Subject: Adjustable power for our test bays

Hello,

We fit out test bays for heating elements, lamps and load banks. Each bay needs a floor-standing, motor-driven variable transformer, so that an operator can raise and lower a single-phase voltage under load. We expect to buy 60 a year. We want a sound middle-priced machine, neither the cheapest nor a showpiece.

The supply is 240 V, single phase, 50 or 60 Hz depending on the site. It comes through a lockable disconnect with 400 A fuses and can feed 10 kA into a fault. The output need not be isolated from it. We need 250 A continuously, adjustable from under 5 V to within 5 V of the supply. For overvoltage tests we must be able to reconnect the machine to reach at least 250 V. Steps may be 2 V at most, and the load must never be interrupted during adjustment.

A full sweep should take 20 to 45 seconds. The drive must stop by itself at both ends, and the setting must stay put if control power fails. We also want an adjustable voltage ceiling that the operator cannot exceed.

The machine may take up 600 mm of width, 700 mm of depth and 2,100 mm of height, and weigh up to 500 kg. Our crane, with a spreader beam, sets it down closed and upright. It is then anchored with M12 bolts. Front and back can be reached for service.

The bays are dry and reach 40 °C. They are quiet rooms, so no fans. Protection is IP20, and no cover may open without a tool.

Our cables enter on the left through two M63 glands, sometimes as single conductors. They end in lugs for standard 30 mm bar ends with two 11 mm holes (DIN 43673). Our earth lug fits an M10 stud.

Regards,
Test Bay Projects

# The design

**250 A through a sliding contact**

Isolation isn't needed, so one winding per core will do: an autotransformer with a carbon brush running on its turns. The brush decides the rest. It has to reach the next turn before it leaves the last, or the load is interrupted. It must never touch three turns, or it shorts two turns' voltage instead of one.

On a ring with a track between radii 121.5 and 154.5 mm, 266 turns over 334° lie 2.67 mm apart at the inner end of the brushes. The strip is 2.24 mm thick, so a tongue touches three turns once it is wider than 2 × 2.67 − 2.24 = 3.1 mm. I make it 3 mm. Two brushes, each 16 mm long radially, give 0.96 cm², and 35 A through that is 36 A/cm².

One large ring with the same tongue width and density would need 6.9 cm² for 250 A, which is a tongue about 230 mm long. With a core bore of 90 mm radius inside it, that ring is wider than the 600 mm allowed. So I use several small rings in parallel. Seven give 245 A, just short. Eight give 280 A, and eight can be joined evenly in pairs.

Two stacks of four would halve the height, but each coil is 332 mm across. Side by side they take 664 mm, and front to back they leave 36 mm of the depth for terminals and walls. Staggered they might just fit, but two shafts would need a second drive or a link to keep them in step. One stack of eight on one shaft it is.

**One deck**

The core is oriented steel strip, 180/314 mm in diameter and 45 mm high. The supply goes on all 266 turns for normal use, at 0.90 V per turn. For overvoltage it goes on a tap at turn 228, which gives 1.05 V per turn and 240 × 266/228 = 280 V at the top. That is the worst case for the iron: 240/(4.44 × 50 × 228 × 0.00286 m²) = 1.66 T at 50 Hz, with 95% of the section iron. The copper strip is 2.24 × 4.5 mm, so 35 A is 3.5 A/mm². Its own ends run to the terminal studs, and nothing is joined on the coil.

The turns stand on edge over moulded phenolic end forms, whose teeth space them. Cast epoxy beds the track, which is then ground, polished and silvered.

The deck base is an aluminium sand casting. At 480 a year a pattern pays, and milling a 91 mm high hub from solid wastes most of the block. The rotor is another sand casting, a live disc of 328 mm with three cooling rings. It carries the brush current to a silvered brass ring, where two silver-graphite contacts pick it up.

Decks stand 160 mm apart on hexagon posts. The highest live point, the loop of the brush shunts, then stays nearly 12 mm below the next base. I want at least 5.5 mm between bare live metal and earth.

**The shaft that wants to be a ninth winding**

The steel shaft passes through all eight cores, so up to 8 × 1.05 = 8.4 V is induced along it. Earthed at both ends, it would be a shorted turn through every core. I earth it at the top only. The lower bearing sits in a laminate housing, and laminate bushes keep the shaft off the deck hubs.

**Making eight decks share**

Brushes that stand one turn apart put a volt across two decks in parallel, and only small resistances limit the current between them. Series resistors dropping 1 V at 35 A would force sharing, but burn 280 W in a cabinet without a fan. Centre-tapped chokes do it with little loss: equal currents cancel in the core, unequal ones are opposed. Four chokes join pairs, two join the pairs, one joins the groups.

To keep the differences small, each rotor is cross-pinned to the shaft and each coil is pegged to its base. Each deck's output has a 50 A fuse, so the other seven can't go on feeding a fault in it. A short within a winding is left to the site's 400 A fuses, which are too big to keep one deck from burning and hardly notice a single shorted turn. Each winding needs fuses in both its line and its tap lead, since the bars would feed it through either, and a thermal cut-out that trips a new supply breaker. A shorted turn may ruin its coil first; that the damage goes no further must be shown on a trial coil.

**Drive**

Sixteen brushes at 8 N on a 138 mm radius, and sixteen contacts at up to 8 N on 46 mm, need about 4.4 + 1.5 = 5.9 N m at a friction coefficient of 0.25. A 3 N m synchronous gearmotor can't turn that directly. Through 24:96 spur gears it gives 12 N m at stall, and its 7.2 rpm becomes 1.8 rpm. The 330° of travel takes 30.6 s at 60 Hz and 36.7 s at 50 Hz.

A bronze bush centres the motor plate on the shaft and so fixes the 90 mm between gear axes. Two cams open limit switches about one degree before the ends of travel. Should a switch fail, a pin in the wheel meets a steel stop about one degree beyond, with 12/0.058 = 207 N.

An adjustable voltage relay guards the ceiling. Above its setting, it takes the motor supply from the raise/lower control and runs the brushes down. The output can rise by about 9 V a second, so a relay set at the ceiling itself would let the operator briefly past it. I ask for one that acts within 0.3 s, or 2.7 V, and have it set 5 V below the ceiling by the voltmeter. That leaves the motor another 0.25 s to stop, and costs the operator the last 5 V.

**Cabinet, bars and air**

A welded frame of channel feet, angle uprights and tube rails carries the stack. The skin is 2 mm steel, laser cut and bent, which needs no tooling at 60 a year. Every cover is screwed on. Air enters through a slotted floor screen and leaves through 96 slots under the cap, about 0.06 m² in all. The slots are 8 mm wide, too narrow for a finger.

Supply current peaks at 280 × 280/240 = 327 A. In 30 × 5 mm copper bar that is 2.2 A/mm² over the full section. Two eye bolts behind the control box pass through the cap into S355 straps bolted to the uprights, so the cap carries none of the lift.

**Building it**

The frame comes first. Each coil is wound, potted, ground, polished and only then silvered; the job card has to hold that order. The shaft stands in the lowest deck. Each rotor is lowered over it, pinned and given its brushes while it lies open, then the next deck follows. Bus bars, top plate, lifting straps and drive close the stack. The chokes go in as one finished panel from the front, and the skins and control box come last.

**Check against the email**

- 250 A continuous: sized for 280 A. The temperature rise in a 40 °C room without fans is still to be tested.
- Voltage range: met by calculation at no load. The switches stop the brushes about 3° from the ends of the winding, or 2.4 turns. That leaves about 2 V at each end in normal use, and about 277 V at the top on the tap. The drop under load is to be tested.
- Steps: met, 1.05 V per turn at most. The tongue always touches a turn.
- Sweep: met, 30.6 and 36.7 s.
- Stops at both ends: met, with a mechanical stop behind the switches.
- Setting held without power: there is no brake. Friction holds, and nothing drives the shaft back; to be tested under vibration.
- Voltage ceiling: adjustable from 35 V up, with the relay set 5 V below it. Met by calculation for a raise under a steady load, since 9 × 0.3 = 2.7 V. The largest overshoot is to be tested, also when a full load is switched off and the output rises by itself. That may break the ceiling: a 10 kA supply alone can rise by up to 240 × 250/10,000 = 6 V in normal use, and lift the output by up to 6 × (280/240)² = 8 V on the tap. The relay must then be set lower by the rise found.
- Size: met, 521 × 625 × 1,873 mm over the screw heads.
- Mass: met by estimate, about 380 kg. Heavier decks could bring it past 410 kg, still inside 500 kg.
- Lifting: I estimate up to 130 MPa in the straps at the weld nut, against a yield of 355 MPa. A proof lift must confirm it. The slings must hang plumb from the spreader.
- IP20 and tool-only covers: met by the slots and screws.
- 10 kA fault: missed for a short within a winding. Deck fuses and control breaker are rated for it, and the winding fuses and supply breaker must be too. The bracing of the bars is to be tested.
- Bar ends, M63 entries, M10 earth stud and M12 anchors: met, with two 11 mm holes in each 30 mm bar, 63.3 mm gland holes, an M10 × 45 stud and 14 mm anchor holes.
- Single conductors: met. The gland plate is aluminium, and both glands share one opening in the steel side, so no steel rings one conductor alone.
- Price: not costed, so the middle price you ask for isn't shown. Parts and hours must be priced before release.

Some weak spots stay open. A blown deck fuse shows only a button behind the front panel; nothing signals it outside. The other decks then carry 280/7 = 40 A each at best, over their 35 A, so each fuse needs a contact that trips the new supply breaker. The deck fuses don't guard against a lasting overload, so the site needs a load breaker set to 280 A. The email mentions none, so an overload relay on the output bar must trip the new supply breaker instead. The tongue has only 0.1 mm in hand before it bridges three turns. Turn spacing and tongue width need tolerances that keep within this, and each ground track must be gauged. A brush is 40.4 mm long and can't be lifted out in the 38 mm under the next deck, so it slides out sideways with its holder, from the rear.

Protection against winding faults and lasting overload is missed as it stands: the model that follows has no winding fuses, thermal cut-outs, fuse contacts, overload relay or supply breaker. The bus bars lie straight on the line and tap studs, so they must move to let 16 fuses in, each good for 327/8 = 41 A and the inrush. The breaker must carry 327 A in the warm cabinet, and needs a place between the supply's bar ends and the bus bars. I won't release it until the winding protection, overload relay, fuse contacts and supply breaker are in, the track's tolerances and the price are settled, and every test named above is passed, the ceiling's and the proof lift included.

design.py (build123d, millimetres) builds the pieces and their assembly, and ends with product, the parts list, where each made piece names the folder of its shop programs. Its other words: bodies: what moves as one, the first standing still; joins: how the copies of a body hold; joints: a tree, each at 0 in the pose drawn; holds_by: the pair that keeps a setting, or hand, or load; couples: gears, screws, belts and cables; followers: pushed along until they touch; order: each copy with the way it comes from, and how far; show: about six seconds of the product at work; yearly: how many are made in a year; spec: the ratings, loads, sizes and flows of such a product; drives: what moves each axis; tools: tool points with their payload; harnesses: wires and cables with their ends, holds and runs, cut to length. Part 1 of 5:

FILE: design.py
import math

from build123d import *


# ---------------------------------------------------------------- standard parts
CLEAR = {3: 3.4, 4: 4.5, 5: 5.5, 6: 6.6, 8: 9, 10: 11, 12: 13}
PITCH = {3: 0.5, 4: 0.7, 5: 0.8, 6: 1, 8: 1.25, 10: 1.5, 12: 1.75}
PAN_HEAD = {3: (5.6, 2.4), 4: (8, 3.1), 5: (9.5, 3.7), 6: (12, 4.6)}  # across, high
HEXAGON = {4: (7, 2.8, 3.2), 5: (8, 3.5, 4.7), 6: (10, 4, 5.2), 8: (13, 5.3, 6.8), 10: (16, 6.4, 8.4), 12: (18, 7.5, 10.8)}  # flats, head, nut
CLINCH = {4: (5.4, 7.9, 2), 6: (8.7, 11, 4), 8: (10.5, 12.7, 5.5)}  # shank, body, height
STANDOFF = {3: 4.2, 5: 7.1}
CONICAL = {4: (9, 1), 5: (11, 1.2), 6: (14, 1.5), 8: (18, 2)}  # DIN 6796, drawn pressed flat
SERRATED = {4: (8, 1, 11), 5: (10, 1, 11), 6: (11, 1, 12), 10: (18, 1.5, 16)}  # DIN 6798 A: across, high when pressed, teeth
WELD_NUT = {8: (14, 6.5, 10.5, 0.9), 12: (19, 10, 14.8, 1.4)}  # DIN 929: flats, height, the hole for its collar, the collar's height
WASHER, SMALL_WASHER = (8.4, 16, 1.6), (5.3, 10, 1)  # ISO 7089 M8 and M5
CRIMP = {(5, 10): (10, 16), (8, 10): (14, 20), (6, 16): (11, 20), (6, 25): (12, 25)}  # DIN 46234 lugs by stud and mm2: the tongue's width, and from its hole to the barrel's end
BARREL = {10: (6.7, 8), 16: (8.2, 10), 25: (10.5, 11)}  # across, long
CRIMP_T, CRIMP_Z = {10: 1.1, 16: 1.2, 25: 1.5}, {10: 3.5, 16: 4.2, 25: 5.4}  # the tongue's thickness, and the height of the barrel's axis
BEARING_D, BEARING_W, BEARING_RACE, BEARING_PRESS = 47, 14, 28.6, 0.02  # 6204
RELIEF = {5: (3.7, 2), 6: (4.6, 2), 12: (9.5, 4)}  # thread undercuts: across, wide
EDGE = 0.5  # the chamfer on turned edges

# ---------------------------------------------------------------- cabinet
WIDTH, HEIGHT = 508, 1633
DEPTH = 610
SKIN, FLANGE, SEAM = 2, 25, 0.5
CAP_W, CAP_D, CAP_H = WIDTH + 8, DEPTH + 8, 72
CAP_SCREW_X, CAP_SCREW_Y, CAP_LEDGE = 239, 250, 150
PANEL_W, PANEL_Z, PANEL_FOLD_Z, PANEL_TOP = 500, 51, 1555, 1560
PANEL_FOLD_W, PANEL_FOLD, PANEL_RELIEF, PANEL_RELIEF_Z = 444, 20, 10, 1547
PANEL_SCREW_X, PANEL_SCREW_Z, PANEL_SCREW_PITCH = 238, 60, 287
PANEL_ROWS = [PANEL_SCREW_Z + k * PANEL_SCREW_PITCH for k in range(6)]
PANEL_SCREWS = [(s * PANEL_SCREW_X, z) for s in (-1, 1) for z in PANEL_ROWS] + [(0, PANEL_SCREW_Z)]
PANEL_HOLE, SIDE_HOLE, FRAME_HOLE = 8, 7, 11  # wide for M6, M5 and M8, to take up what bends and welds stray
VENT, VENT_PITCH, VENT_Z = (80, 8), (92, 18), 1485  # air slots, narrower than a finger
GLAND_Y, GLAND_Z, GLAND_PLATE, GLAND_T = -195, 400, (120, 240), 3  # cable entry in the left side
GLAND_HOLE, GLAND_PITCH, GLAND_OPENING, GLAND_SCREWS = 63.3, 100, (84, 184), (90, 216)  # gland holes M63, EN 62444
BADGE, BADGE_AT = (112, 38, 1), (-182, 1595)
RATING_PLATE, RATING_PLATE_Z = (96, 96, 0.5), 1163
NOTICE, NOTICE_Z = (135, 52, 0.3), 1462

# ---------------------------------------------------------------- frame
PLATE = 5  # holds a full M5 thread
FRAME_X = WIDTH / 2 - SKIN
FOOT_W, FOOT_H, FOOT_L = 57, 80, 598
ANCHOR_D, ANCHOR_IN, ANCHOR_PITCH = 14, 35, 540  # for M12 floor anchors
SCREEN_W, SCREEN_Z = 416, FOOT_H - PLATE
UPRIGHT, UPRIGHT_L = 40, 1410
UPRIGHT_Z = FOOT_H + UPRIGHT_L / 2
UPRIGHT_FRONT, UPRIGHT_REAR = -130, 285
UPRIGHT_GAUGE = 23  # from the angle's heel to its holes
SIDE_ROWS = [-600, 0, 600]
SIDE_SCREWS = [(y, UPRIGHT_Z + z) for y in (UPRIGHT_FRONT + UPRIGHT_GAUGE, UPRIGHT_REAR - UPRIGHT_GAUGE) for z in SIDE_ROWS]
FRAME_BOLT_X, FRAME_BOLT_Z = FRAME_X - UPRIGHT_GAUGE, 687  # from the middle of the upright
RAIL, RAIL_WALL, RAIL_L = 25, 3, 480
RAIL_ROWS = [UPRIGHT_Z + k * 620 for k in (-1, 0, 1)]
RAIL_FACE = UPRIGHT_FRONT - RAIL
BED_W, BED_D, BED_H = 488, 320, 35
BED_Z = FOOT_H + BED_H
AIR_WINDOW_X, AIR_WINDOW_L, BED_WINDOW_W, TOP_WINDOW_W = 215, 170, 150, 90  # the top plate is closed under the gears
TOP_FLANGE, FRAME_SLOT = 45, 14  # the top plate lies on the posts, and its slots find the uprights
FRONT_WINDOW, FRONT_WINDOW_Y = (320, 50), -190  # the air from the terminal boards rises through it
LIFT_Y, LIFT_SEAT, LIFT_HOLE, EYE_SHANK = 80, 60, 16, 30  # two eyes behind the control box, over the centre of mass
LIFT_W, LIFT_T, LIFT_BEND_R, LIFT_PILOT = 34, 10, 25, 15  # S355: 130 MPa at the weld nut under the hanging machine
LIFT_FOOT = (-16, 34)  # a lifting strap's end and knee, from its frame bolt
LIFT_FEET_Y, LIFT_BOLT_Z = (UPRIGHT_FRONT + 2 * PLATE - LIFT_Y, UPRIGHT_REAR - 2 * PLATE - LIFT_Y), UPRIGHT_Z + FRAME_BOLT_Z - HEIGHT + SKIN

# ---------------------------------------------------------------- stack
DECKS, DECK_PITCH, STACK_Y = 8, 160, 115
POST_SQUARE, POST_FLATS, POST_THREAD, POST_ENGAGED, POST_TAPPED, SHORT_POST = 260, 19, 12, 16, 22, 50
POST_PLAY, POST_PILOT_SHORT = 0.1, 2  # a post's pilot centres the plate under it, and ends within it
DECK_Z = BED_Z + SHORT_POST
TOP_Z = DECK_Z + DECKS * DECK_PITCH
SHAFT_D, SHAFT_L, SHAFT_FIT, SHAFT_LEAD = 20, 1445, 0.05, 1.5
HOUSING_D, HOUSING_FLANGE, HOUSING_T, HOUSING_LIP, HOUSING_EYE, HOUSING_PCD = 60, 92, 6, 3, 40, 76
HOUSING_SPIGOT, HOUSING_PLAY = (54, 4), 0.2
SHAFT_Z = BED_Z + HOUSING_T - BEARING_W - HOUSING_LIP
COLLAR_D, COLLAR_H, COLLAR_NOSE, COLLAR_SCREW_Z = 36, 10, (27, 1), 5.5

# One deck; heights from the underside of its base, the unwound gap to the front
BASE_H, BASE_RING, BASE_ARM, BASE_BOSS, BASE_HUB, DRAFT = 20, (126, 145), 20, 36, 58, 2
RIB_TOP, RIB_H, RIB_R = 8, 16, 78  # the ribs fall from the hub's top, and pass under the coil
LUG_X, LUG_W, BASE_TAPPED, BASE_STOCK = 60, 20, 16, 3
BUSH_D, BUSH_L, BUSH_PLAY, BUSH_PRESS, BASE_BORE = 26, 20, 0.5, 0.08, 23  # the bush is shut in between a shoulder and the coil clamp
PAD_T, PAD_R, PAD_PLAY, SEAT_Z = 3, (114, 166), 0.5, 18.5  # the pad is bonded to the coil on a mandrel, and centres it in a recess of the base
CORE_R, CORE_H = (90, 157), 45  # 1.66 T at 280 V and 50 Hz
CORE_STRIP, DECK_AMPS, TOP_VOLTS = 0.3, 35, 280
TURNS, SECTOR_TURNS, TAP_TURN, WIRE = 266, 14, 228, (2.24, 4.5)  # strip on edge, 2.34 over its enamel: one layer has room outside radius 107
FORM_WALL, FORM_FLOOR, FORM_PLAY, FORM_CORNER = 3, 4, 0.5, 2 * WIRE[1]  # the corners stretch the enamel by 20%
TRACK_R, TRACK_RISE, TRACK_RAMP = 121, WIRE[1] + 1, 14  # every other turn runs down the ramp, so that two layers lie lower than the track
TRACK_STOCK = 0.3  # ground off the turns and their resin bed
TRACK_BED_R, BACKING_R, BACKING_T = (121.5, 154.5), (123, 150), 2  # the resin between the turns, and under them
TOOTH, TOOTH_IN = (4, 0.9, 4), 1.5  # teeth on the end form's outer corner space the turns
PEG_D, PEG_IN, PEG_AT = 8, 4, (0, -135)  # the lower end form's peg enters the base, so that all coils stand at the same angle
WOUND_ARC, TRAVEL, TIE = 334, 330, (1, 16)
FORM_R = (CORE_R[0] - FORM_WALL - 2 * FORM_PLAY, CORE_R[1] + FORM_WALL + 2 * FORM_PLAY)
COIL_R = (FORM_R[0] - 2 * WIRE[1], FORM_R[1] + WIRE[1])
COIL_H = CORE_H + 2 * (FORM_FLOOR + TRACK_RISE + WIRE[1])
COIL_Z = SEAT_Z + PAD_T + COIL_H / 2
TRACK_Z, LAYERS_Z = COIL_Z + COIL_H / 2 - TRACK_STOCK, COIL_Z + CORE_H / 2 + FORM_FLOOR + 2 * WIRE[1]
COMMON_ANGLE, TURN_ANGLE = 90 - WOUND_ARC / 2, WOUND_ARC / TURNS
ZERO_ANGLE = 90 - TRAVEL / 2
CLAMP_D, CLAMP_T, CLAMP_BOSS, CLAMP_PCD = 216, 16, (152, 9), 42  # rim and boss stand 6.7 clear of the turns
CLAMP_VENT, CLAMP_VENT_R, CLAMP_VENT_ANGLES = 32, 56, (0, 45, 90, 135, 180, 270)
CUSHION_R, CUSHION_TONGUE = (95, 107), 10
CUSHION_T, CUSHION_SQUEEZE = 8, 1.2  # 40 Shore A; with the enamel it is squeezed 12% on a coil that is 0.5 low, and 25% on one that is 0.5 full
BASE_TOP = LAYERS_Z + CUSHION_T - CUSHION_SQUEEZE - CLAMP_BOSS[1]
CLAMP_TOP = BASE_TOP + CLAMP_T
STRAP_BUSH_D, STRAP_BUSH_L, STRAP_BUSH_HEAD, STRAP_BUSH_TAPPED = 10, CLAMP_T + 0.2, (13, 6), 14
WIPER_Z = BASE_TOP + STRAP_BUSH_L
BOARD_Y, BOARD_T, BOARD_X, BOARD_H = -190, 6, (-188, 75), 100
STUD_Z, STUD_FLATS, STUD_COLLAR, STUD_REAR, STUD_FRONT = 80, {5: 13, 6: 17}, 12, 22, 16
LEAD_Y = BOARD_Y + HEXAGON[6][2]  # lugs and strap bear on the stud's own nut, so that no contact is pressed through the laminate
FUSE_PITCH, FUSE_BODY, FUSE_TAG, FUSE_BUTTON = 73, (22, 55), (86, 13, 1.2), 4  # BS 88-2 size A3, for M5; 50 A, good for 42 A in air of 65 C
STUD_X = {"tap": -170, "line": -120, "common": -70, "brush": -31}
STUD_X["output"] = STUD_X["brush"] + FUSE_PITCH
LEAD_TURNS, FUSE_ENDS = {"tap": TAP_TURN, "line": TURNS, "common": 1}, ("brush", "output")
LUG_SIZE = {"tap": 25, "line": 16, "common": 16, "output": 10}
START_Z, FINISH_Z = 34, 47  # where the winding's tails leave its rim, and pass each other

# One rotor; the brushes lie on its +x
RADIATOR_Z, RADIATOR_D, RADIATOR_T, RADIATOR_SEAT, RADIATOR_STOCK = 122, 328, 6, 10, 2.5
FIN_RADII, FIN_W, FIN_H, LEAF_PAD = (60, 80, 100), 5, 10, 12
HUB_SPIGOT, HUB_PLAY, HUB_FLANGE, HUB_FLANGE_T, HUB_BOSS, HUB_H, HUB_PCD, HUB_PIN_Z = 60, 0.1, 92, 6, 44, 21, 73, 13
HUB_WINDOW = 12  # the ring's screws pass the hub's flange, and bear on the radiator
RING_D, RING_T = 104, 5
CONTACT_D, CONTACT_T, CONTACT_X, CONTACT_Y = 12, 4, 42, 18  # silver-graphite at 18 A/cm2: it lubricates the ring, and takes the wear
WIPER_T, WIPER_ARM, WIPER_ROOT, WIPER_ROOT_Y, WIPER_BENDS, WIPER_TIP = 0.8, 14, 18, -43, (-29, 7), 27
WIPER_FREE, LEAF_FREE = 6, 18  # degrees that the springs are bent further than they sit: 5 to 8 N on each contact and brush
STRAP_T, STRAP_W = 1.5, 14
BRUSH_R, BRUSH_W, BRUSH_T, BRUSH_PLAY = 138, 16, 6.3, 0.1  # IEC 60136 section
BRUSH_TIP, BRUSH_NECK, BRUSH_ROOT = 3, (7, 10), 6  # the tongue is narrower than one turn and two gaps, so that it never bridges three turns
BRUSH_CROWN = 6  # the spring bears near the middle of the head as the brush wears
SHUNT_D, SHUNT_LOOP, SHUNT_BEND_R = 2.5, (20, 10), 6  # copper rope of 2.5 mm2, IEC 60136
SHUNT_HOLE, SHUNT_SUNK, CEMENT_H = 3.5, 10, 9
SHUNT_FLAG, SHUNT_Y, SHUNT_PAD = (22, 24, 3), 44, 20
HOLDER_L, HOLDER_W, HOLDER_H, HOLDER_EARS, HOLDER_EAR_T, HOLDER_PITCH = 38, 13, 17, 40, 4, 28  # unscrewed by a flat spanner, it slides out of the notch with its brushes
HOLDER_POCKET, NOTCH_W = (2 * (BRUSH_W + BRUSH_PLAY), BRUSH_T + BRUSH_PLAY), 10
LEAF_T, LEAF_W, LEAF_SLIT, LEAF_FORK, LEAF_ANGLE, LEAF_BEND_R = 0.4, 32, 2, (3.5, 13), 10, 2
LEAF_ROOT, LEAF_ROOT_Y, LEAF_BEND_Y, LEAF_TIP_Y, LEAF_PITCH, LEAF_TAPPED = 14, -43, -30, 9, 17, 11  # hexagon heads: a flat spanner frees the brushes between two decks
LEAF_Z = RADIATOR_T + LEAF_PAD
LEAF_SLOPE = math.tan(math.radians(LEAF_ANGLE))
BRUSH_TOP = LEAF_Z + LEAF_BEND_Y * LEAF_SLOPE - BRUSH_CROWN * (math.hypot(1, LEAF_SLOPE) - 1)

# ---------------------------------------------------------------- drive
MOTOR_PLATE, MOTOR_PLATE_Z = 300, TOP_Z + PLATE + SHORT_POST
MOTOR_Z = MOTOR_PLATE_Z + PLATE
MODULE, PINION_TEETH, WHEEL_TEETH, BACKLASH = 1.5, 24, 96, 0.1
MOTOR_X = MODULE * (PINION_TEETH + WHEEL_TEETH) / 2
WHEEL_Z, WHEEL_W, WHEEL_HUB, PINION_W, PINION_HUB, GEAR_H = TOP_Z + PLATE + 21, 12, 40, 14, 26, 26
PIN_D, PIN_Z, PINION_SCREW_Z = 6, 19, 20
STOP_R, STOP_D, STOP_H, STOP_PIN = 58, 20, 11, (8, 30)  # should a limit switch fail, the wheel's pin meets the stop one degree on
GUARD, GUARD_T, GUARD_X = (200, 168, 47), 2, 18  # two halves round both gears
GUARD_FOOT, GUARD_HOLES = (180, 20), (150, 192)
GUARD_SCREWS = [(GUARD_X + x * GUARD_HOLES[0] / 2, y * GUARD_HOLES[1] / 2) for x in (-1, 1) for y in (-1, 1)]
MOTOR_RPM, MOTOR_TORQUE = 7.2, 3
MOTOR_BOX, MOTOR_BOX_H, MOTOR_D, MOTOR_H, MOTOR_HOLES, MOTOR_PILOT = 70, 45, 66, 105, 58, 24
MOTOR_SHAFT, MOTOR_SHAFT_L, MOTOR_FLAT = 10, 35, 4
SWITCH, SWITCH_X, SWITCH_HOLES, SWITCH_HOLE_X = (24, 49, 17.5), -60, 25.4, -3  # standard basic switch
SWITCH_COVER, SWITCH_PITCH = 8, 18  # the shroud over its terminals
SWITCH_PLATE, SWITCH_SLOTS, SWITCH_ADJUST = (32, 90, 6), 70, 2.5  # the switches are set toward the cams, so far each way
SWITCH_Z = [SWITCH_PLATE[2] + (k + 0.5) * SWITCH[2] for k in range(2)]
GUIDE_D, GUIDE_L, GUIDE_FLANGE, GUIDE_PRESS = 24, 6, (30, 2), 0.04  # this bush centres the motor plate on the shaft, and so fixes the gears' distance
ROLLER_D, PLUNGER_D, PLUNGER_L = 12.7, 10, 30
CAM_R, CAM_LIFT, CAM_NOSE, CAM_ROOT, CAM_T = 24, 1.5, 6, 8, 12
CAM_DISC_R = CAM_R - 0.5  # a roller at rest stands at CAM_R, clear of the disc
CAM_PRESS = 0.6  # at the end of the travel; the switch opens at 0.4, one degree before, and each cam is set by its screw
LOBE_X, ROLLER_X = CAM_R + CAM_LIFT - CAM_NOSE, CAM_R + CAM_PRESS + ROLLER_D / 2
CAM_LEAD = math.degrees(math.acos((LOBE_X ** 2 + ROLLER_X ** 2 - (CAM_NOSE + ROLLER_D / 2) ** 2) / (2 * LOBE_X * ROLLER_X)))
CAM_ANGLES = (CAM_LEAD, -CAM_LEAD - TRAVEL)  # from the rollers to the lobes, at zero volts
CAPACITOR_AT, CAPACITOR, CAPACITOR_EAR = (40, 95), (48, 24, 36), 31
RESISTOR_AT, RESISTOR, RESISTOR_FOOT, RESISTOR_HOLES = (-50, 95), (27, 13, 14), (28, 2), [(s * 18.3 / 2, s * 19.8 / 2) for s in (-1, 1)]
RESISTOR_BORE, RESISTOR_Z, RESISTOR_PIN = 9, 8, (2, 48)
STRIP_AT, STRIP_WAYS, STRIP_PITCH, STRIP_HOLES = (-10, -95), 12, 10, 134
STRIP_GROUP = 3  # the ways after the first three are bridged in threes, so that each wire has a clamp of its own
MOTOR_SCREWS = [(MOTOR_X + x * MOTOR_HOLES / 2, y * MOTOR_HOLES / 2) for x in (-1, 1) for y in (-1, 1)]
SWITCH_SCREWS = [(SWITCH_X + SWITCH_HOLE_X, y * SWITCH_HOLES / 2) for y in (-1, 1)]
SWITCH_PLATE_SCREWS = [(SWITCH_X, y * SWITCH_SLOTS / 2) for y in (-1, 1)]
STRIP_SCREWS = [(STRIP_AT[0] + x * STRIP_HOLES / 2, STRIP_AT[1]) for x in (-1, 1)]
RESISTOR_SCREWS = [(RESISTOR_AT[0] + x, RESISTOR_AT[1] + y) for x, y in RESISTOR_HOLES]
CAPACITOR_SCREW = (CAPACITOR_AT[0] + CAPACITOR_EAR, CAPACITOR_AT[1])
TOP_BONDS, MOTOR_BOND = [(200, -190), (-185, -125)], (-135, -70)  # M5 earth screws
MOTOR_PLATE_THREADS = {5: MOTOR_SCREWS + SWITCH_PLATE_SCREWS + [MOTOR_BOND], 4: STRIP_SCREWS + [CAPACITOR_SCREW], 3: RESISTOR_SCREWS}

# ---------------------------------------------------------------- chokes and bars
CHOKE_PANEL, CHOKE_PANEL_T = (180, 1280), 8
CHOKE_FACE = RAIL_FACE - CHOKE_PANEL_T
CHOKE_X, CHOKE_Z = 150, UPRIGHT_Z + 34
CHOKE_ROWS = [CHOKE_Z + k * DECK_PITCH for k in range(-3, 4)]
CHOKE_PANEL_X = (75, 195)
CHOKE_PANEL_BOLTS = [(x, z) for z in RAIL_ROWS[::2] for x in CHOKE_PANEL_X] + [(CHOKE_PANEL_X[0], UPRIGHT_Z)]
CHOKE_CORE_R, CHOKE_CORE_H = (26, 43), 30
CUP_WALL, CUP_FLOOR, CUP_CORNER = 2, 3, 4.5  # the corners are twice the strip's thickness
CUP_R = (CHOKE_CORE_R[0] - CUP_WALL - 2 * FORM_PLAY, CHOKE_CORE_R[1] + CUP_WALL + 2 * FORM_PLAY)
CHOKE_WIRES, CHOKE_WIRE_PITCH, CHOKE_BUILD = 24, 4.9, 3  # one layer of glass-covered strips through the bore of each choke
CHOKE_R, CHOKE_H = CUP_R[1] + CHOKE_BUILD, CHOKE_CORE_H + 2 * (CUP_FLOOR + CHOKE_BUILD)
DISC_D, DISC_T, DISC_PILOT = 70, 6, (38, 6)
CHOKE_CUSHION_T, CHOKE_SQUEEZE = 6, 1
DISC_GAP = CHOKE_H + CHOKE_CUSHION_T - CHOKE_SQUEEZE
SLEEVE_D, SLEEVE_L = 20, DISC_GAP - 2 * DISC_PILOT[1]
TAB_R, TAIL_R, TAIL_STRAIGHT = 67, 45, 3  # a choke's terminal bolts, and the barrels of the lugs on them
ANGLE_LUG = {1: (15, 8.5, 13), 2: (16, 10, 15), 4: (20, 14, 19), 8: (26, 18, 25)}  # tube lugs of 16, 25, 50 and 95 mm2, by the strips in them: the palm's width, the barrel across and long
PALM_T, PALM_BEND_R, LUG_THROAT = {1: 3, 2: 3, 4: 4, 8: 4.5}, 2, (7, 12)  # between these heights the palm swells into the barrel
TAB_Z = HEXAGON[8][2] + WASHER[2]  # a lug lies on its bolt's own nut, so that no contact is pressed through the laminate
LINK_W, LINK_T = 20, 3
BAR_W, BAR_T, BAR_OVER = 30, 5, 20
BAR_NUT_KNURL = 0.1  # bites into the copper: no spanner reaches behind a bus bar
BAR_END, BAR_END_HOLES, BAR_END_D = 690, (15, 45), 11  # bar end 30, DIN 43673
BAR_Y = STACK_Y + BOARD_Y - BOARD_T - STUD_COLLAR
FEEDER_Z, FEEDER_BOLTS, FEEDER_TOP = 809, (836, 860), 872
BUS_SPAN = (DECKS - 1) * DECK_PITCH
BUS_SLOT = (10, 7.5)  # takes up what the heights of eight decks stray
BUS_NUTS = [z - DECK_Z - STUD_Z for z in FEEDER_BOLTS]
INSULATOR_D, INSULATOR_H, INSULATOR_TAPPED = 36, 50, 16
CHOKE_INSULATOR_H = 60  # a choke stands so far off the panel that its tails can be gathered behind it
CHOKE_SEAT = CHOKE_INSULATOR_H + DISC_T
CHOKE_MID = CHOKE_SEAT + CHOKE_H / 2
TERMINAL_Y, OUTPUT_X, OUTPUT_STEP_X = RAIL_FACE - INSULATOR_H, 10, 50
BUS_X = [STUD_X[name] for name in LEAD_TURNS]
TERMINAL_X = [*BUS_X, OUTPUT_X]
RAIL_HOLES = [*TERMINAL_X, *CHOKE_PANEL_X]
# What lies under the washers of each deck stud, behind and before the board
LEAD_LUG_T = CRIMP_T[LUG_SIZE["output"]]
REAR_GRIPS = {**{name: CRIMP_T[LUG_SIZE[name]] for name in LEAD_TURNS}, "brush": STRAP_T}
FRONT_GRIPS = {"tap": BAR_T, "line": BAR_T, "common": BAR_T, "brush": FUSE_TAG[2], "output": FUSE_TAG[2] + LEAD_LUG_T}
# A choke's lower end, upper end and centre tap: the terminal's direction, the strips in its lug, and what lies on that
PAIR_TABS = [(-90, 1, LEAD_LUG_T), (90, 1, LEAD_LUG_T), (180, 2, LINK_T)]
GROUP_TABS = [(-90, 2, LINK_T), (90, 2, LINK_T), (0, 4, LINK_T)]
OUTPUT_TABS = [(-90, 4, LINK_T), (90, 4, LINK_T), (180, 8, BAR_T)]
TABS = [(z, *tab) for z, tabs in zip(CHOKE_ROWS, [PAIR_TABS, GROUP_TABS, PAIR_TABS, OUTPUT_TABS, PAIR_TABS, GROUP_TABS, PAIR_TABS]) for tab in tabs]
CHOKE_INLETS = [z + end for z in CHOKE_ROWS[::2] for end in (-TAB_R, TAB_R)]  # the terminal that each deck feeds

# ---------------------------------------------------------------- control box; heights from the top of the cap
BOX_W, BOX_H, BOX_T, BOX_FLANGE, BOX_LIP = 494, 240, 1.5, 16, 12
BOX_FRONT, BOX_BACK = -205, 45
BOX_BOLTS = [(x, y) for x in (-205, 205) for y in (-170, -50)]
CABLE_BUSHES, CABLE_BUSH_D = [(-212, 10), (136, -30)], 22
WINDOW_T, WINDOW_INSET = 3, 2
BOX_LABEL, BOX_LABEL_AT = (106, 12, 0.3), (-176, 229)
WINDOW_SCREWS = [(x, z) for x in (-238, 238) for z in (14, 217)] + [(0, 231)]
MOUNT_X, MOUNT_Z, MOUNT_T, MOUNT_OFF = (-199, 168), (17, 185), 2, 12
MOUNT_SCREWS = [(x, z) for x in (-190, 96) for z in (27, 168)]
MOUNT_FACE = BOX_BACK - MOUNT_OFF - MOUNT_T
DIN_W, DIN_H, DIN_T, DIN_TROUGH = 35, 7.5, 1, 27  # hat rail, EN 60715
DIN_X, DIN_Z, DIN_L, DIN_HOLES = -166, 105, 64, 50
SUPPLY_X, SUPPLY = -150, (30, 125, 96)
FUSE_HOLDER_X, FUSE_HOLDER = -174, (17.5, 80, 66)
EARTH_BLOCK_X, EARTH_BLOCK = -187, (8, 60, 47)
TRANSFORMER_AT, TRANSFORMER, TRANSFORMER_FOOT, TRANSFORMER_HOLES = (-15, 116), (58, 116, 80), (82, 124), (70, 100)
RELAY_AT, RELAY, RELAY_SOCKET, RELAY_HOLES = (64, 115), (40, 55, 66), (44, 90, 24), 76
KNOB_AT, KNOB_D, KNOB_H, KNOB_TURN = (-9, -16), 18, 12, 270
BREAKER_AT, BREAKER, BREAKER_HOLES = (136, 116), (60, 134, 80), [(-15, 42), (15, -12)]
HANDLE_Y, HANDLE, HANDLE_THROW = -32, (40, 11, 12), 12
DEVICE_FOOT = 4  # under the screws of each device
DEVICE_SCREWS = [*[(TRANSFORMER_AT[0] + x * TRANSFORMER_HOLES[0] / 2, TRANSFORMER_AT[1] + y * TRANSFORMER_HOLES[1] / 2) for x in (-1, 1) for y in (-1, 1)],
                 *[(RELAY_AT[0], RELAY_AT[1] + y * RELAY_HOLES / 2) for y in (-1, 1)], *[(BREAKER_AT[0] + x, BREAKER_AT[1] + y) for x, y in BREAKER_HOLES]]
DIN_SCREWS = [(DIN_X + x * DIN_HOLES / 2, DIN_Z) for x in (-1, 1)]
FEED_FUSE_X = (STUD_X["tap"] + STUD_X["line"]) / 2 + FUSE_HOLDER[0]  # on the frame's top rail; its first pole is as near the tap stud as the line stud
FEED_POLES = ("line", "common", "output")
FEED_FUSE_SCREWS = [FEED_FUSE_X + x * DIN_HOLES / 2 for x in (-1, 1)]
CONTROLLER_X, CONTROLLER_Y, COVER, COVER_FOOT = -14, -130, (114, 90, 57), 16
COVER_SLOT, COVER_SLOT_Z, COVER_STUDS = (41, 3), 49, 132
PCB, PCB_HOLES, PCB_Z = (100, 72, 1.6), (90, 62), 10
METER_AT, METER_CUTOUT, METER_DEPTH = (5, 181), (45, 22.2), 50  # 48 x 24 case, IEC 61554
ROCKER_AT, ROCKER_CUTOUT, ROCKER_DEPTH, ROCKER_THROW = (10, 122), (22, 30), 20, 12
BOX_EARTH_AT = (15, 67)

# ---------------------------------------------------------------- what holds the wires
TIE_MOUNT, SMALL_TIE_MOUNT, TIE_MOUNT_H = 19, 12.5, 4.5
PLATE_TIES = [(-100, 168), (-94, 64), (30, 28), (135, 28)]
SENSE_TIES = [(34, 129), (34, 107)]  # between transformer and relay
FLOOR_TIE = (22, -45)  # behind the controller
FUSE_TIE = (-189, 150)  # behind the fuse holder
DRIVE_TIES = [(-110, 50), (-45, 62), (-138, -100), (-90, -132)]  # on the motor plate
FLANGE_TIE = (150, TOP_Z + 28)  # inside the top plate's front flange
CLIP_X, CLIP_Z, CLIP_BORE, CLIP_D, CLIP_W, CLIP_T, CLIP_REACH = (-40, 100), TOP_Z + 26, 8, 13, 12, 1.6, 14  # outside that flange

# Turns that point a piece's own z
FRONT, BACK, DOWN = Rot(90, 0, 0), Rot(0, 0, 180) * Rot(90, 0, 0), Rot(180, 0, 0)
RIGHT, LEFT = Rot(0, 0, 90) * FRONT, Rot(0, 0, -90) * FRONT
ON = (Align.CENTER, Align.CENTER, Align.MIN)
UNDER = (Align.CENTER, Align.CENTER, Align.MAX)


# ================================================================ sketches and patterns
def corners(w, h):
    return [(x * w / 2, y * h / 2) for x in (-1, 1) for y in (-1, 1)]


def pair(pitch):
    return [-pitch / 2, pitch / 2]


def polar(r, angle):
    return (r * math.cos(math.radians(angle)), r * math.sin(math.radians(angle)))


def circle_of(d, count, start=0):
    return [polar(d / 2, start + k * 360 / count) for k in range(count)]


HOUSING_SCREWS, CLAMP_SCREWS, HUB_SCREWS = circle_of(HOUSING_PCD, 4, 45), circle_of(CLAMP_PCD, 3, 90), circle_of(HUB_PCD, 3, 15)
RING_SCREWS, STRAP_SCREWS = circle_of(HUB_PCD, 3, 75), [(x, WIPER_ROOT_Y) for x in pair(2 * CONTACT_X)]
SHAFT_PINS = [*[DECK_Z + k * DECK_PITCH + RADIATOR_Z + RADIATOR_SEAT + HUB_PIN_Z for k in range(DECKS)], WHEEL_Z + PIN_Z]
BRUSHES = [(BRUSH_R + x, 0) for x in pair(BRUSH_W + BRUSH_PLAY)]
STOP_AT, STOP_PIN_AT = (0, -STOP_R), polar(STOP_R, ZERO_ANGLE)


def outline(plane, points):
    """A closed outline; a third number rounds that corner."""
    if sum(a[0] * b[1] - a[1] * b[0] for a, b in zip(points, points[1:] + points[:1])) < 0:
        points = points[::-1]
    with BuildSketch(plane) as sketch:
        Polygon(*[p[:2] for p in points], align=None)
        for p in points:
            if len(p) > 2 and p[2]:
                fillet(sketch.vertices().sort_by_distance((p[0], p[1], 0))[0], p[2])
    return sketch.sketch


def bent(plane, path, t, r=None):
    """The section of sheet of thickness t that lies left of the path, with inner radius r."""
    r, near = r or t, [Vector(p) for p in path]
    lefts = [(b - a).normalized().rotate(Axis.Z, 90) for a, b in zip(near, near[1:])]
    one, other = [], []
    for p, a, b in zip(near, lefts[:1] + lefts, lefts + lefts[-1:]):
        far, turn = p + (a + b) * (t / (1 + a.dot(b))), a.cross(b).Z
        radii = (0, 0) if abs(turn) < 1e-6 else (r + t, r) if turn > 0 else (r, r + t)
        one.append((p.X, p.Y, radii[0]))
        other.append((far.X, far.Y, radii[1]))
    return outline(plane, one + other[::-1])


def holes(plane, places, d):
    with BuildSketch(plane) as sketch:
        with Locations(*places):
            Circle(d / 2)
    return sketch.sketch


def vents(at, columns, rows):
    with BuildSketch() as sketch:
        with Locations(at), GridLocations(*VENT_PITCH, columns, rows):
            SlotOverall(*VENT)
    return sketch.sketch


def hexagon(flats, z=0):
    with BuildSketch(Plane.XY.offset(z)) as sketch:
        RegularPolygon(flats / 2, 6, major_radius=False)
    return sketch.sketch


def turned(points):
    """Revolves a half section [(r, z), ...] about z."""
    with BuildPart() as piece:
        revolve(outline(Plane.XZ, points), Axis.Z)
    return piece.part


def hexagon_bar(flats, length):
    """Its corners are chamfered at both ends."""
    r, lead = flats / 2 - EDGE, 3
    with BuildPart() as bar:
        extrude(hexagon(flats), length)
        add(turned([(0, 0), (r, 0), (r + lead, lead), (r + lead, length - lead), (r, length), (0, length)]), mode=Mode.INTERSECT)
    return bar.part


def threaded_stud(d, length):
    """From z = 0 down, with an undercut and a chamfered tip."""
    r, neck, relief = d / 2, RELIEF[d][0] / 2, RELIEF[d][1]
    return turned([(0, 0), (neck, 0), (neck, -relief), (r, -relief), (r, r - neck - length), (neck, -length), (0, -length)])


def core_depth(d, depth):
    """How deep the core drill of a blind thread goes, without its point."""
    return depth + math.ceil(3 * PITCH[d])


def blind_thread(d, depth):
    """A tapped hole from z = 0 down, with the core drill's overrun and point."""
    core, drilled = (d - PITCH[d]) / 2, core_depth(d, depth)
    return turned([(0, 0), (d / 2, 0), (d / 2, -depth), (core, -depth), (core, -drilled), (0, -drilled - 0.6 * core)])


def tooth_gaps(count):
    """Of an involute spur gear of 20 degrees, with a tooth on +x."""
    pitch = MODULE * count / 2
    base, root, tip = pitch * math.cos(math.radians(20)), pitch - 1.25 * MODULE, pitch + MODULE
    involute = lambda r: math.degrees(math.tan(a := math.acos(min(base / r, 1))) - a)
    half = lambda r: math.degrees((math.pi * MODULE / 2 - BACKLASH) / (2 * pitch)) + involute(pitch) - involute(r)
    start, middle = max(base, root + 0.35 * MODULE), 180 / count
    flank = [polar(r, middle - half(r)) for r in (start, pitch + 0.1 * MODULE, tip + 0.3)]
    foot = polar(root, middle - half(start) - math.degrees(0.2 * MODULE / root))
    with BuildSketch() as gap:
        with BuildLine():
            ThreePointArc(*flank)
            Line(foot, flank[0])
            mirror(about=Plane.XZ)
            for x, y in (foot, flank[2]):
                Line((x, y), (x, -y))
        make_face()
    with BuildSketch() as sketch:
        with PolarLocations(0, count, middle):
            add(gap.sketch)
    return sketch.sketch


# ================================================================ cabinet
def side_panel(hand):
    """Outer face on z = 0, flanges up, y the height; hand is 1 on the left side."""
    x, top = DEPTH / 2, HEIGHT - SKIN
    with BuildPart() as panel:
        extrude(bent(Plane.XZ, [(-x, FLANGE), (-x, 0), (x, 0), (x, FLANGE)], SKIN), -(top - 3 * SKIN))
        for middle in pair(DEPTH - 6 * SKIN - CAP_LEDGE):
            extrude(bent(Plane.YZ.offset(middle), [(top - FLANGE, 0), (top, 0), (top, FLANGE)], SKIN), CAP_LEDGE / 2, both=True)
        extrude(holes(Plane.YZ, [(z, WIDTH / 2 - PANEL_SCREW_X) for z in PANEL_ROWS], CLINCH[6][0]), x, both=True, mode=Mode.SUBTRACT)
        extrude(holes(Plane.XZ.offset(-top), [(y, WIDTH / 2 - CAP_SCREW_X) for y in pair(2 * CAP_SCREW_Y)], CLINCH[6][0]), SKIN, mode=Mode.SUBTRACT)
        extrude(holes(Plane.XY, [(hand * y, z) for y, z in SIDE_SCREWS], SIDE_HOLE), SKIN, mode=Mode.SUBTRACT)
        extrude(vents((0, VENT_Z), 6, 6), SKIN, mode=Mode.SUBTRACT)
    return panel.part


def make_right_panel():
    return side_panel(-1)


def make_left_panel():
    with BuildPart() as panel:
        add(side_panel(1))
        with BuildSketch(), Locations((GLAND_Y, GLAND_Z)):
            RectangleRounded(*GLAND_OPENING, 20)
            with Locations(*corners(*GLAND_SCREWS)):
                Circle(CLINCH[6][0] / 2)
        extrude(amount=SKIN, mode=Mode.SUBTRACT)
    return panel.part


def make_front_panel():
    """Inner face on z = 0, y the height; the top edge is folded in between two reliefs."""
    x, fold = PANEL_W / 2, PANEL_FOLD_W / 2
    half = [(x, PANEL_Z, 2), (x, PANEL_TOP, 2), (fold + PANEL_RELIEF, PANEL_TOP, 2), (fold + PANEL_RELIEF, PANEL_RELIEF_Z, 3),
            (fold, PANEL_RELIEF_Z, 3), (fold, PANEL_FOLD_Z - 2 * SKIN, 0)]
    with BuildPart() as panel:
        extrude(outline(Plane.XY, half + [(-u, v, r) for u, v, r in half[::-1]]), SKIN)
        extrude(bent(Plane.YZ, [(PANEL_FOLD_Z, SKIN - PANEL_FOLD), (PANEL_FOLD_Z, SKIN), (PANEL_RELIEF_Z, SKIN)], SKIN), fold, both=True)
        extrude(holes(Plane.XY, PANEL_SCREWS, PANEL_HOLE), SKIN, mode=Mode.SUBTRACT)
    return panel.part


def make_rear_panel():
    with BuildPart() as panel:
        add(make_front_panel())
        extrude(vents((0, VENT_Z), 4, 6), SKIN, mode=Mode.SUBTRACT)
    return panel.part


def make_cap():  # a bend relief stays open at each corner
    """Top face on z = 0; the front and rear skirts close over the ends of the side skirts."""
    x, y, relief = CAP_W / 2, CAP_D / 2, 2 * SKIN + SEAM
    with BuildPart() as cap:
        extrude(bent(Plane.XZ, [(x, -CAP_H), (x, 0), (-x, 0), (-x, -CAP_H)], SKIN), y - relief, both=True)
        extrude(bent(Plane.YZ, [(y, -CAP_H), (y, 0), (-y, 0), (-y, -CAP_H)], SKIN), x - relief, both=True)
        with Locations(*[(0, v, -CAP_H) for v in pair(CAP_D - SKIN)]):
            Box(CAP_W, SKIN, CAP_H - relief, align=ON)
        with Locations(*[(u, 0, -CAP_H) for u in pair(CAP_W - SKIN)]):
            Box(SKIN, CAP_D - 2 * (SKIN + SEAM), CAP_H - relief, align=ON)
        extrude(holes(Plane.XY, corners(2 * CAP_SCREW_X, 2 * CAP_SCREW_Y), PANEL_HOLE), -SKIN, mode=Mode.SUBTRACT)
        extrude(holes(Plane.XY, BOX_BOLTS, CLINCH[6][0]), -SKIN, mode=Mode.SUBTRACT)
        extrude(holes(Plane.XY, CABLE_BUSHES, CABLE_BUSH_D), -SKIN, mode=Mode.SUBTRACT)
        extrude(holes(Plane.XY, [(u, LIFT_Y) for u in pair(2 * FRAME_BOLT_X)], LIFT_HOLE), -SKIN, mode=Mode.SUBTRACT)
    return cap.part


def make_gland_plate():  # aluminium, so that no steel rings a single conductor
    with BuildPart() as plate:
        with BuildSketch():
            RectangleRounded(*GLAND_PLATE, 6)
            with GridLocations(0, GLAND_PITCH, 1, 2):
                Circle(GLAND_HOLE / 2, mode=Mode.SUBTRACT)
            with Locations(*corners(*GLAND_SCREWS)):
                Circle(CLEAR[6] / 2, mode=Mode.SUBTRACT)
        extrude(amount=GLAND_T)
    return plate.part


def label(w, h, t):
    with BuildPart() as plate:
        with BuildSketch():
            RectangleRounded(w, h, 2)
        extrude(amount=t)
    return plate.part


def make_badge():
    return label(*BADGE)


def make_rating_plate():
    return label(*RATING_PLATE)


def make_notice_plate():
    return label(*NOTICE)


def make_box_label():
    return label(*BOX_LABEL)


# ================================================================ frame
def make_foot():
    """A channel along y, its back on x = 0."""
    with BuildPart() as foot:
        extrude(bent(Plane.XZ, [(-FOOT_W, 0), (0, 0), (0, FOOT_H), (-FOOT_W, FOOT_H)], PLATE), FOOT_L / 2, both=True)
        extrude(holes(Plane.XY, [(-ANCHOR_IN, y) for y in pair(ANCHOR_PITCH)], ANCHOR_D), PLATE, mode=Mode.SUBTRACT)
    return foot.part


def make_floor_screen():
    y, drop = DEPTH / 2, SCREEN_Z - PANEL_Z
    with BuildPart() as screen:
        extrude(bent(Plane.YZ, [(y, -drop), (y, 0), (-y, 0), (-y, -drop)], SKIN), SCREEN_W / 2, both=True)
        extrude(vents((0, 0), 4, 28), -SKIN, mode=Mode.SUBTRACT)
        extrude(holes(Plane.XZ, [(0, PANEL_SCREW_Z - SCREEN_Z)], CLINCH[6][0]), y, both=True, mode=Mode.SUBTRACT)
    return screen.part


def make_upright():  # drilled alike from both ends, so that one piece serves all four corners
    with BuildPart() as upright:
        extrude(outline(Plane.XY, [(0, 0), (UPRIGHT, 0), (UPRIGHT, PLATE), (PLATE, PLATE), (PLATE, UPRIGHT), (0, UPRIGHT)]), UPRIGHT_L / 2, both=True)
        extrude(holes(Plane.XZ, [(UPRIGHT_GAUGE, z) for z in pair(2 * FRAME_BOLT_Z)], CLEAR[10]), -PLATE, mode=Mode.SUBTRACT)
        extrude(holes(Plane.YZ, [(UPRIGHT_GAUGE, z) for z in SIDE_ROWS], 5), PLATE, mode=Mode.SUBTRACT)
    return upright.part


def make_rail():
    with BuildPart() as rail:
        with BuildSketch(Plane.YZ):
            RectangleRounded(RAIL, RAIL, 2 * RAIL_WALL)
            RectangleRounded(RAIL - 2 * RAIL_WALL, RAIL - 2 * RAIL_WALL, RAIL_WALL, mode=Mode.SUBTRACT)
        extrude(amount=RAIL_L / 2, both=True)
        extrude(holes(Plane.XZ, [(x, 0) for x in RAIL_HOLES], CLEAR[8]), RAIL, both=True, mode=Mode.SUBTRACT)
        extrude(holes(Plane.XZ, [(x, 0) for x in CHOKE_PANEL_X], WELD_NUT[8][2]), -RAIL, mode=Mode.SUBTRACT)
        extrude(holes(Plane.XZ, [(x, 0) for x in FEED_FUSE_SCREWS], 4), RAIL, mode=Mode.SUBTRACT)
    return rail.part


def stack_openings(spigot, post_hole, window):
    """What bed plate and top plate share: post holes, air windows and the seat of a bearing housing."""
    with BuildSketch() as sketch:
        Circle((spigot + HOUSING_PLAY) / 2)
        with Locations(*HOUSING_SCREWS):
            Circle(5 / 2)
        with Locations(*corners(POST_SQUARE, POST_SQUARE)):
            Circle(post_hole / 2)
        with GridLocations(2 * AIR_WINDOW_X - window, 0, 2, 1):
            RectangleRounded(window, AIR_WINDOW_L, 15)
    return sketch.sketch


def make_bed_plate():
    y = BED_D / 2
    with BuildPart() as bed:
        extrude(bent(Plane.YZ, [(y, -BED_H), (y, 0), (-y, 0), (-y, -BED_H)], PLATE), BED_W / 2, both=True)
        extrude(stack_openings(HOUSING_D, WELD_NUT[POST_THREAD][2], BED_WINDOW_W), -PLATE, mode=Mode.SUBTRACT)
    return bed.part


def make_top_plate():
    front, rear = UPRIGHT_FRONT + PLATE - STACK_Y, UPRIGHT_REAR - PLATE - STACK_Y
    with BuildPart() as plate:
        extrude(bent(Plane.YZ, [(front, TOP_FLANGE), (front, 0), (rear, 0), (rear, TOP_FLANGE)], PLATE), BED_W / 2, both=True)
        extrude(stack_openings(HOUSING_SPIGOT[0], CLEAR[POST_THREAD], TOP_WINDOW_W), PLATE, mode=Mode.SUBTRACT)
        with BuildSketch(), Locations((0, FRONT_WINDOW_Y)):
            RectangleRounded(*FRONT_WINDOW, 15)
        extrude(amount=PLATE, mode=Mode.SUBTRACT)
        extrude(holes(Plane.XY, [*TOP_BONDS, STOP_AT, *GUARD_SCREWS], 5), PLATE, mode=Mode.SUBTRACT)
        extrude(holes(Plane.XZ, [(x, CLIP_Z - TOP_Z) for x in CLIP_X], CLEAR[5]), DEPTH, mode=Mode.SUBTRACT)
        with BuildSketch(Plane.XZ), Locations(*[(x, UPRIGHT_Z + FRAME_BOLT_Z - TOP_Z) for x in pair(2 * FRAME_BOLT_X)]):
            SlotOverall(FRAME_SLOT, CLEAR[10], rotation=90)
        extrude(amount=DEPTH, both=True, mode=Mode.SUBTRACT)
    return plate.part


def lifting_bow():
    (front, rear), (foot, knee) = LIFT_FEET_Y, (LIFT_BOLT_Z + z for z in LIFT_FOOT)
    with BuildPart() as bow:
        extrude(bent(Plane.YZ, [(rear, foot), (rear, knee), (LIFT_SEAT / 2, 0), (-LIFT_SEAT / 2, 0), (front, knee), (front, foot)], LIFT_T, LIFT_BEND_R), LIFT_W / 2, both=True)
    return bow.part


def make_lifting_strap():
    """Hangs a front and a rear upright from an eye bolt; its seat, z = 0, lies under the cap, which holds the two straps apart."""
    with BuildPart() as strap:
        add(lifting_bow())
        extrude(holes(Plane.XZ, [(0, LIFT_BOLT_Z)], CLEAR[10]), DEPTH, both=True, mode=Mode.SUBTRACT)
        Hole(LIFT_PILOT / 2)
    return strap.part


def post(length, grip):
    """Hexagon bar, tapped above, with a pilot and a stud below that pass through a plate as thick as grip."""
    pilot, r, tip = grip - POST_PILOT_SHORT, (CLEAR[POST_THREAD] - POST_PLAY) / 2, POST_THREAD / 2
    with BuildPart() as spacer:
        add(hexagon_bar(POST_FLATS, length))
        add(turned([(0, 0), (r, 0), (r, EDGE - pilot), (tip, -pilot), (0, -pilot)]))
        with Locations((0, 0, -pilot)):
            add(threaded_stud(POST_THREAD, POST_PILOT_SHORT + POST_ENGAGED))
        with Locations((0, 0, length)):
            add(blind_thread(POST_THREAD, POST_TAPPED), mode=Mode.SUBTRACT)
    return spacer.part


def make_post():
    return post(DECK_PITCH - BASE_H, BASE_H)


def make_short_post():
    return post(SHORT_POST, PLATE)


# ================================================================ deck
def base_casting():
    """Flat-backed, with stock on what is faced: a seat ring, four post bosses, two board lugs, and the hub on four ribs."""
    top, seat, lean = BASE_TOP + BASE_STOCK, BASE_H + BASE_STOCK, math.tan(math.radians(DRAFT))
    with BuildPart() as base:
        with BuildSketch(Plane.XY.offset(-BASE_STOCK)) as plan:
            Circle(BASE_RING[1])
            for angle in (45, -45):
                Rectangle(POST_SQUARE * math.sqrt(2), BASE_ARM, rotation=angle)
            with Locations(*corners(POST_SQUARE, POST_SQUARE)):
                Circle(BASE_BOSS / 2)
            with GridLocations(2 * LUG_X, 0, 2, 1):
                Rectangle(LUG_W, BASE_STOCK - BOARD_Y, align=(Align.CENTER, Align.MAX))
            fillet([v for v in plan.vertices() if any(v.distance_to(e) < 0.01 for e in plan.edges().filter_by(GeomType.LINE))], 4)
        extrude(amount=top + BASE_STOCK, taper=DRAFT)
        with BuildSketch(Plane.XY.offset(top)) as windows:
            Circle(BASE_RING[0] + (top - BASE_H) * lean)
            Circle(BASE_HUB / 2, mode=Mode.SUBTRACT)
            for angle in (45, -45):
                Rectangle(2 * BASE_RING[1], RIB_TOP, rotation=angle, mode=Mode.SUBTRACT)
            fillet([v for e in windows.edges().filter_by(GeomType.LINE) for v in e.vertices()], 8)
        extrude(amount=-top - BASE_STOCK, taper=DRAFT, mode=Mode.SUBTRACT)
        ramp, neck = BASE_RING[0] - 3 * (BASE_H - RIB_H), BASE_HUB / 2 + 2
        add(turned([(neck, top), (RIB_R, RIB_H, 15), (ramp, RIB_H, 5), (ramp + seat - RIB_H, seat), (POST_SQUARE, seat), (POST_SQUARE, top)]), mode=Mode.SUBTRACT)
    return base.part

def make_deck_base():
    with BuildPart() as base:
        add(base_casting())
        add(turned([(0, 0), (POST_SQUARE, 0), (POST_SQUARE, BASE_H), (COIL_R[0], BASE_H), (COIL_R[0], BASE_TOP), (0, BASE_TOP)]), mode=Mode.INTERSECT)
        split(bisect_by=Plane.XZ.offset(-BOARD_Y), keep=Keep.BOTTOM)
        with Locations((0, 0, SEAT_Z)):
            add(ring(PAD_R[0], PAD_R[1] + PAD_PLAY / 2, PAD_T), mode=Mode.SUBTRACT)
        with Locations(*corners(POST_SQUARE, POST_SQUARE)):
            Hole(CLEAR[POST_THREAD] / 2)
        with Locations(PEG_AT):
            Hole(PEG_D / 2)
        with Locations((0, 0, BASE_TOP)):
            CounterBoreHole(BASE_BORE / 2, BUSH_D / 2, BUSH_L)
            Cone(BUSH_D / 2, BUSH_D / 2 + EDGE, EDGE, align=UNDER, mode=Mode.SUBTRACT)
            with Locations(*CLAMP_SCREWS):
                add(blind_thread(6, BASE_TAPPED), mode=Mode.SUBTRACT)
        with Locations(*[Pos(x, BOARD_Y, BASE_H / 2) * FRONT for x in pair(2 * LUG_X)]):
            add(blind_thread(6, BASE_TAPPED), mode=Mode.SUBTRACT)
    return base.part


def ring(inner, outer, height):
    with BuildPart() as piece:
        with BuildSketch():
            Circle(outer)
            Circle(inner, mode=Mode.SUBTRACT)
        extrude(amount=height)
    return piece.part


def make_deck_bush():  # insulates, so that shaft and posts close no turn round the core
    inner, outer = (SHAFT_D + BUSH_PLAY) / 2, (BUSH_D + BUSH_PRESS) / 2
    return turned([(inner, 0), (outer - EDGE, 0), (outer, 2 * EDGE), (outer, BUSH_L), (inner + 2 * EDGE, BUSH_L), (inner, BUSH_L - 2 * EDGE)])


def make_coil_pad():
    with BuildPart() as pad:
        add(ring(*PAD_R, PAD_T))
        with Locations(PEG_AT):
            Hole(CLEAR[PEG_D] / 2)
    return pad.part


def make_coil_cushion():
    """Three tongues centre it on the clamp's boss."""
    with BuildPart() as cushion:
        add(ring(*CUSHION_R, CUSHION_T))
        with PolarLocations(CUSHION_R[0], 3, 90):
            Box(CUSHION_R[0] - (CLAMP_BOSS[0] + PAD_PLAY) / 2, CUSHION_TONGUE, CUSHION_T, align=(Align.MAX, Align.CENTER, Align.MIN))
    return cushion.part


def make_core():
    return ring(*CORE_R, CORE_H)


def coil_end(inner, outer, low, high, corner):
    """The upper edge of a section through the coil, from outside in: high under the track, low toward the bore."""
    return [(outer, high, corner[1]), (TRACK_R, high, 0), (TRACK_R - TRACK_RAMP, low, 0), (inner, low, corner[0])]


def make_end_form():
    """A half shell over the core, whose middle is the origin, with a trough for the track's resin; teeth space the turns, and two ribs stop the end ones."""
    (inner, outer), floor, rim = FORM_R, CORE_H / 2, 0.25
    top = floor + FORM_FLOOR + TRACK_RISE
    trough = Plane.XY.offset(top - BACKING_T)
    edge = coil_end(inner + FORM_PLAY, outer - FORM_PLAY, floor + FORM_FLOOR, top, (FORM_CORNER, FORM_CORNER))
    with BuildPart() as form:
        revolve(outline(Plane.XZ, [(outer, rim), *edge, (inner, rim), (inner + FORM_WALL, rim), (CORE_R[0] - FORM_PLAY, floor, FORM_PLAY),
                                   (CORE_R[1] + FORM_PLAY, floor, FORM_PLAY), (outer - FORM_WALL, rim)]), Axis.Z)
        with Locations(trough):
            add(ring(*BACKING_R, BACKING_T), mode=Mode.SUBTRACT)
        with BuildSketch(trough):
            with Locations(*[Rot(0, 0, a - 90) * Pos(sum(BACKING_R) / 2, 0) for a in pair(360 - WOUND_ARC - 2)]):
                Rectangle(BACKING_R[1] - BACKING_R[0] + 2, 2.5)
        extrude(amount=BACKING_T + 3, taper=DRAFT)
        with BuildSketch(trough), Locations(PEG_AT):
            Circle(PEG_D / 2 + 0.1)
        extrude(amount=BACKING_T + WIRE[1] + PAD_T + PEG_IN, taper=DRAFT / 2)
        with Locations((0, 0, top - TOOTH_IN)), PolarLocations(outer - FORM_PLAY - TOOTH_IN, TURNS - 1, COMMON_ANGLE + TURN_ANGLE, WOUND_ARC - TURN_ANGLE):
            Box(*TOOTH, align=(Align.MAX, Align.CENTER, Align.MAX))
    return form.part


def coil_tapes(angle):
    """The section of the two bands of glass tape that bind the turns."""
    with BuildSketch(Plane.XZ.rotated((0, 0, angle))) as sketch:
        with Locations((FORM_R[0] - WIRE[1], 0), (COIL_R[1], 0)):
            Rectangle(*TIE)
    return sketch.sketch


def coil_sector():
    """The turns lie apart over the raised track and the rim, and in two layers from the foot of the ramp through the bore."""
    low, z, spread, arc = CORE_H / 2 + FORM_FLOOR, COIL_H / 2, TRACK_BED_R[0], SECTOR_TURNS * TURN_ANGLE
    root, section = (TRACK_R + spread) / 2, lambda half: outline(Plane.XZ, half + [(r, -h, c) for r, h, c in half[::-1]])
    with BuildPart() as sector:
        revolve(section(coil_end(COIL_R[0], spread, low + 2 * WIRE[1], z, (FORM_CORNER + 2 * WIRE[1], 0))), Axis.Z, arc)
        revolve(section(coil_end(*FORM_R, low, low + TRACK_RISE, (FORM_CORNER, 0))), Axis.Z, arc, mode=Mode.SUBTRACT)
        strip = bent(Plane.XZ, [(root, -z), (COIL_R[1], -z), (COIL_R[1], z), (root, z)], WIRE[1], FORM_CORNER)
        turn = extrude(strip, WIRE[0] / 2, both=True, mode=Mode.PRIVATE)
        with PolarLocations(0, SECTOR_TURNS, TURN_ANGLE / 2, arc):
            add(turn)
        revolve(coil_tapes(0), Axis.Z, arc)
        split(bisect_by=Plane.XY.offset(z - TRACK_STOCK), keep=Keep.BOTTOM)
    return sector.part


def turn_plane(turn):
    return Plane.XZ.rotated((0, 0, COMMON_ANGLE + (turn - 0.5) * TURN_ANGLE))
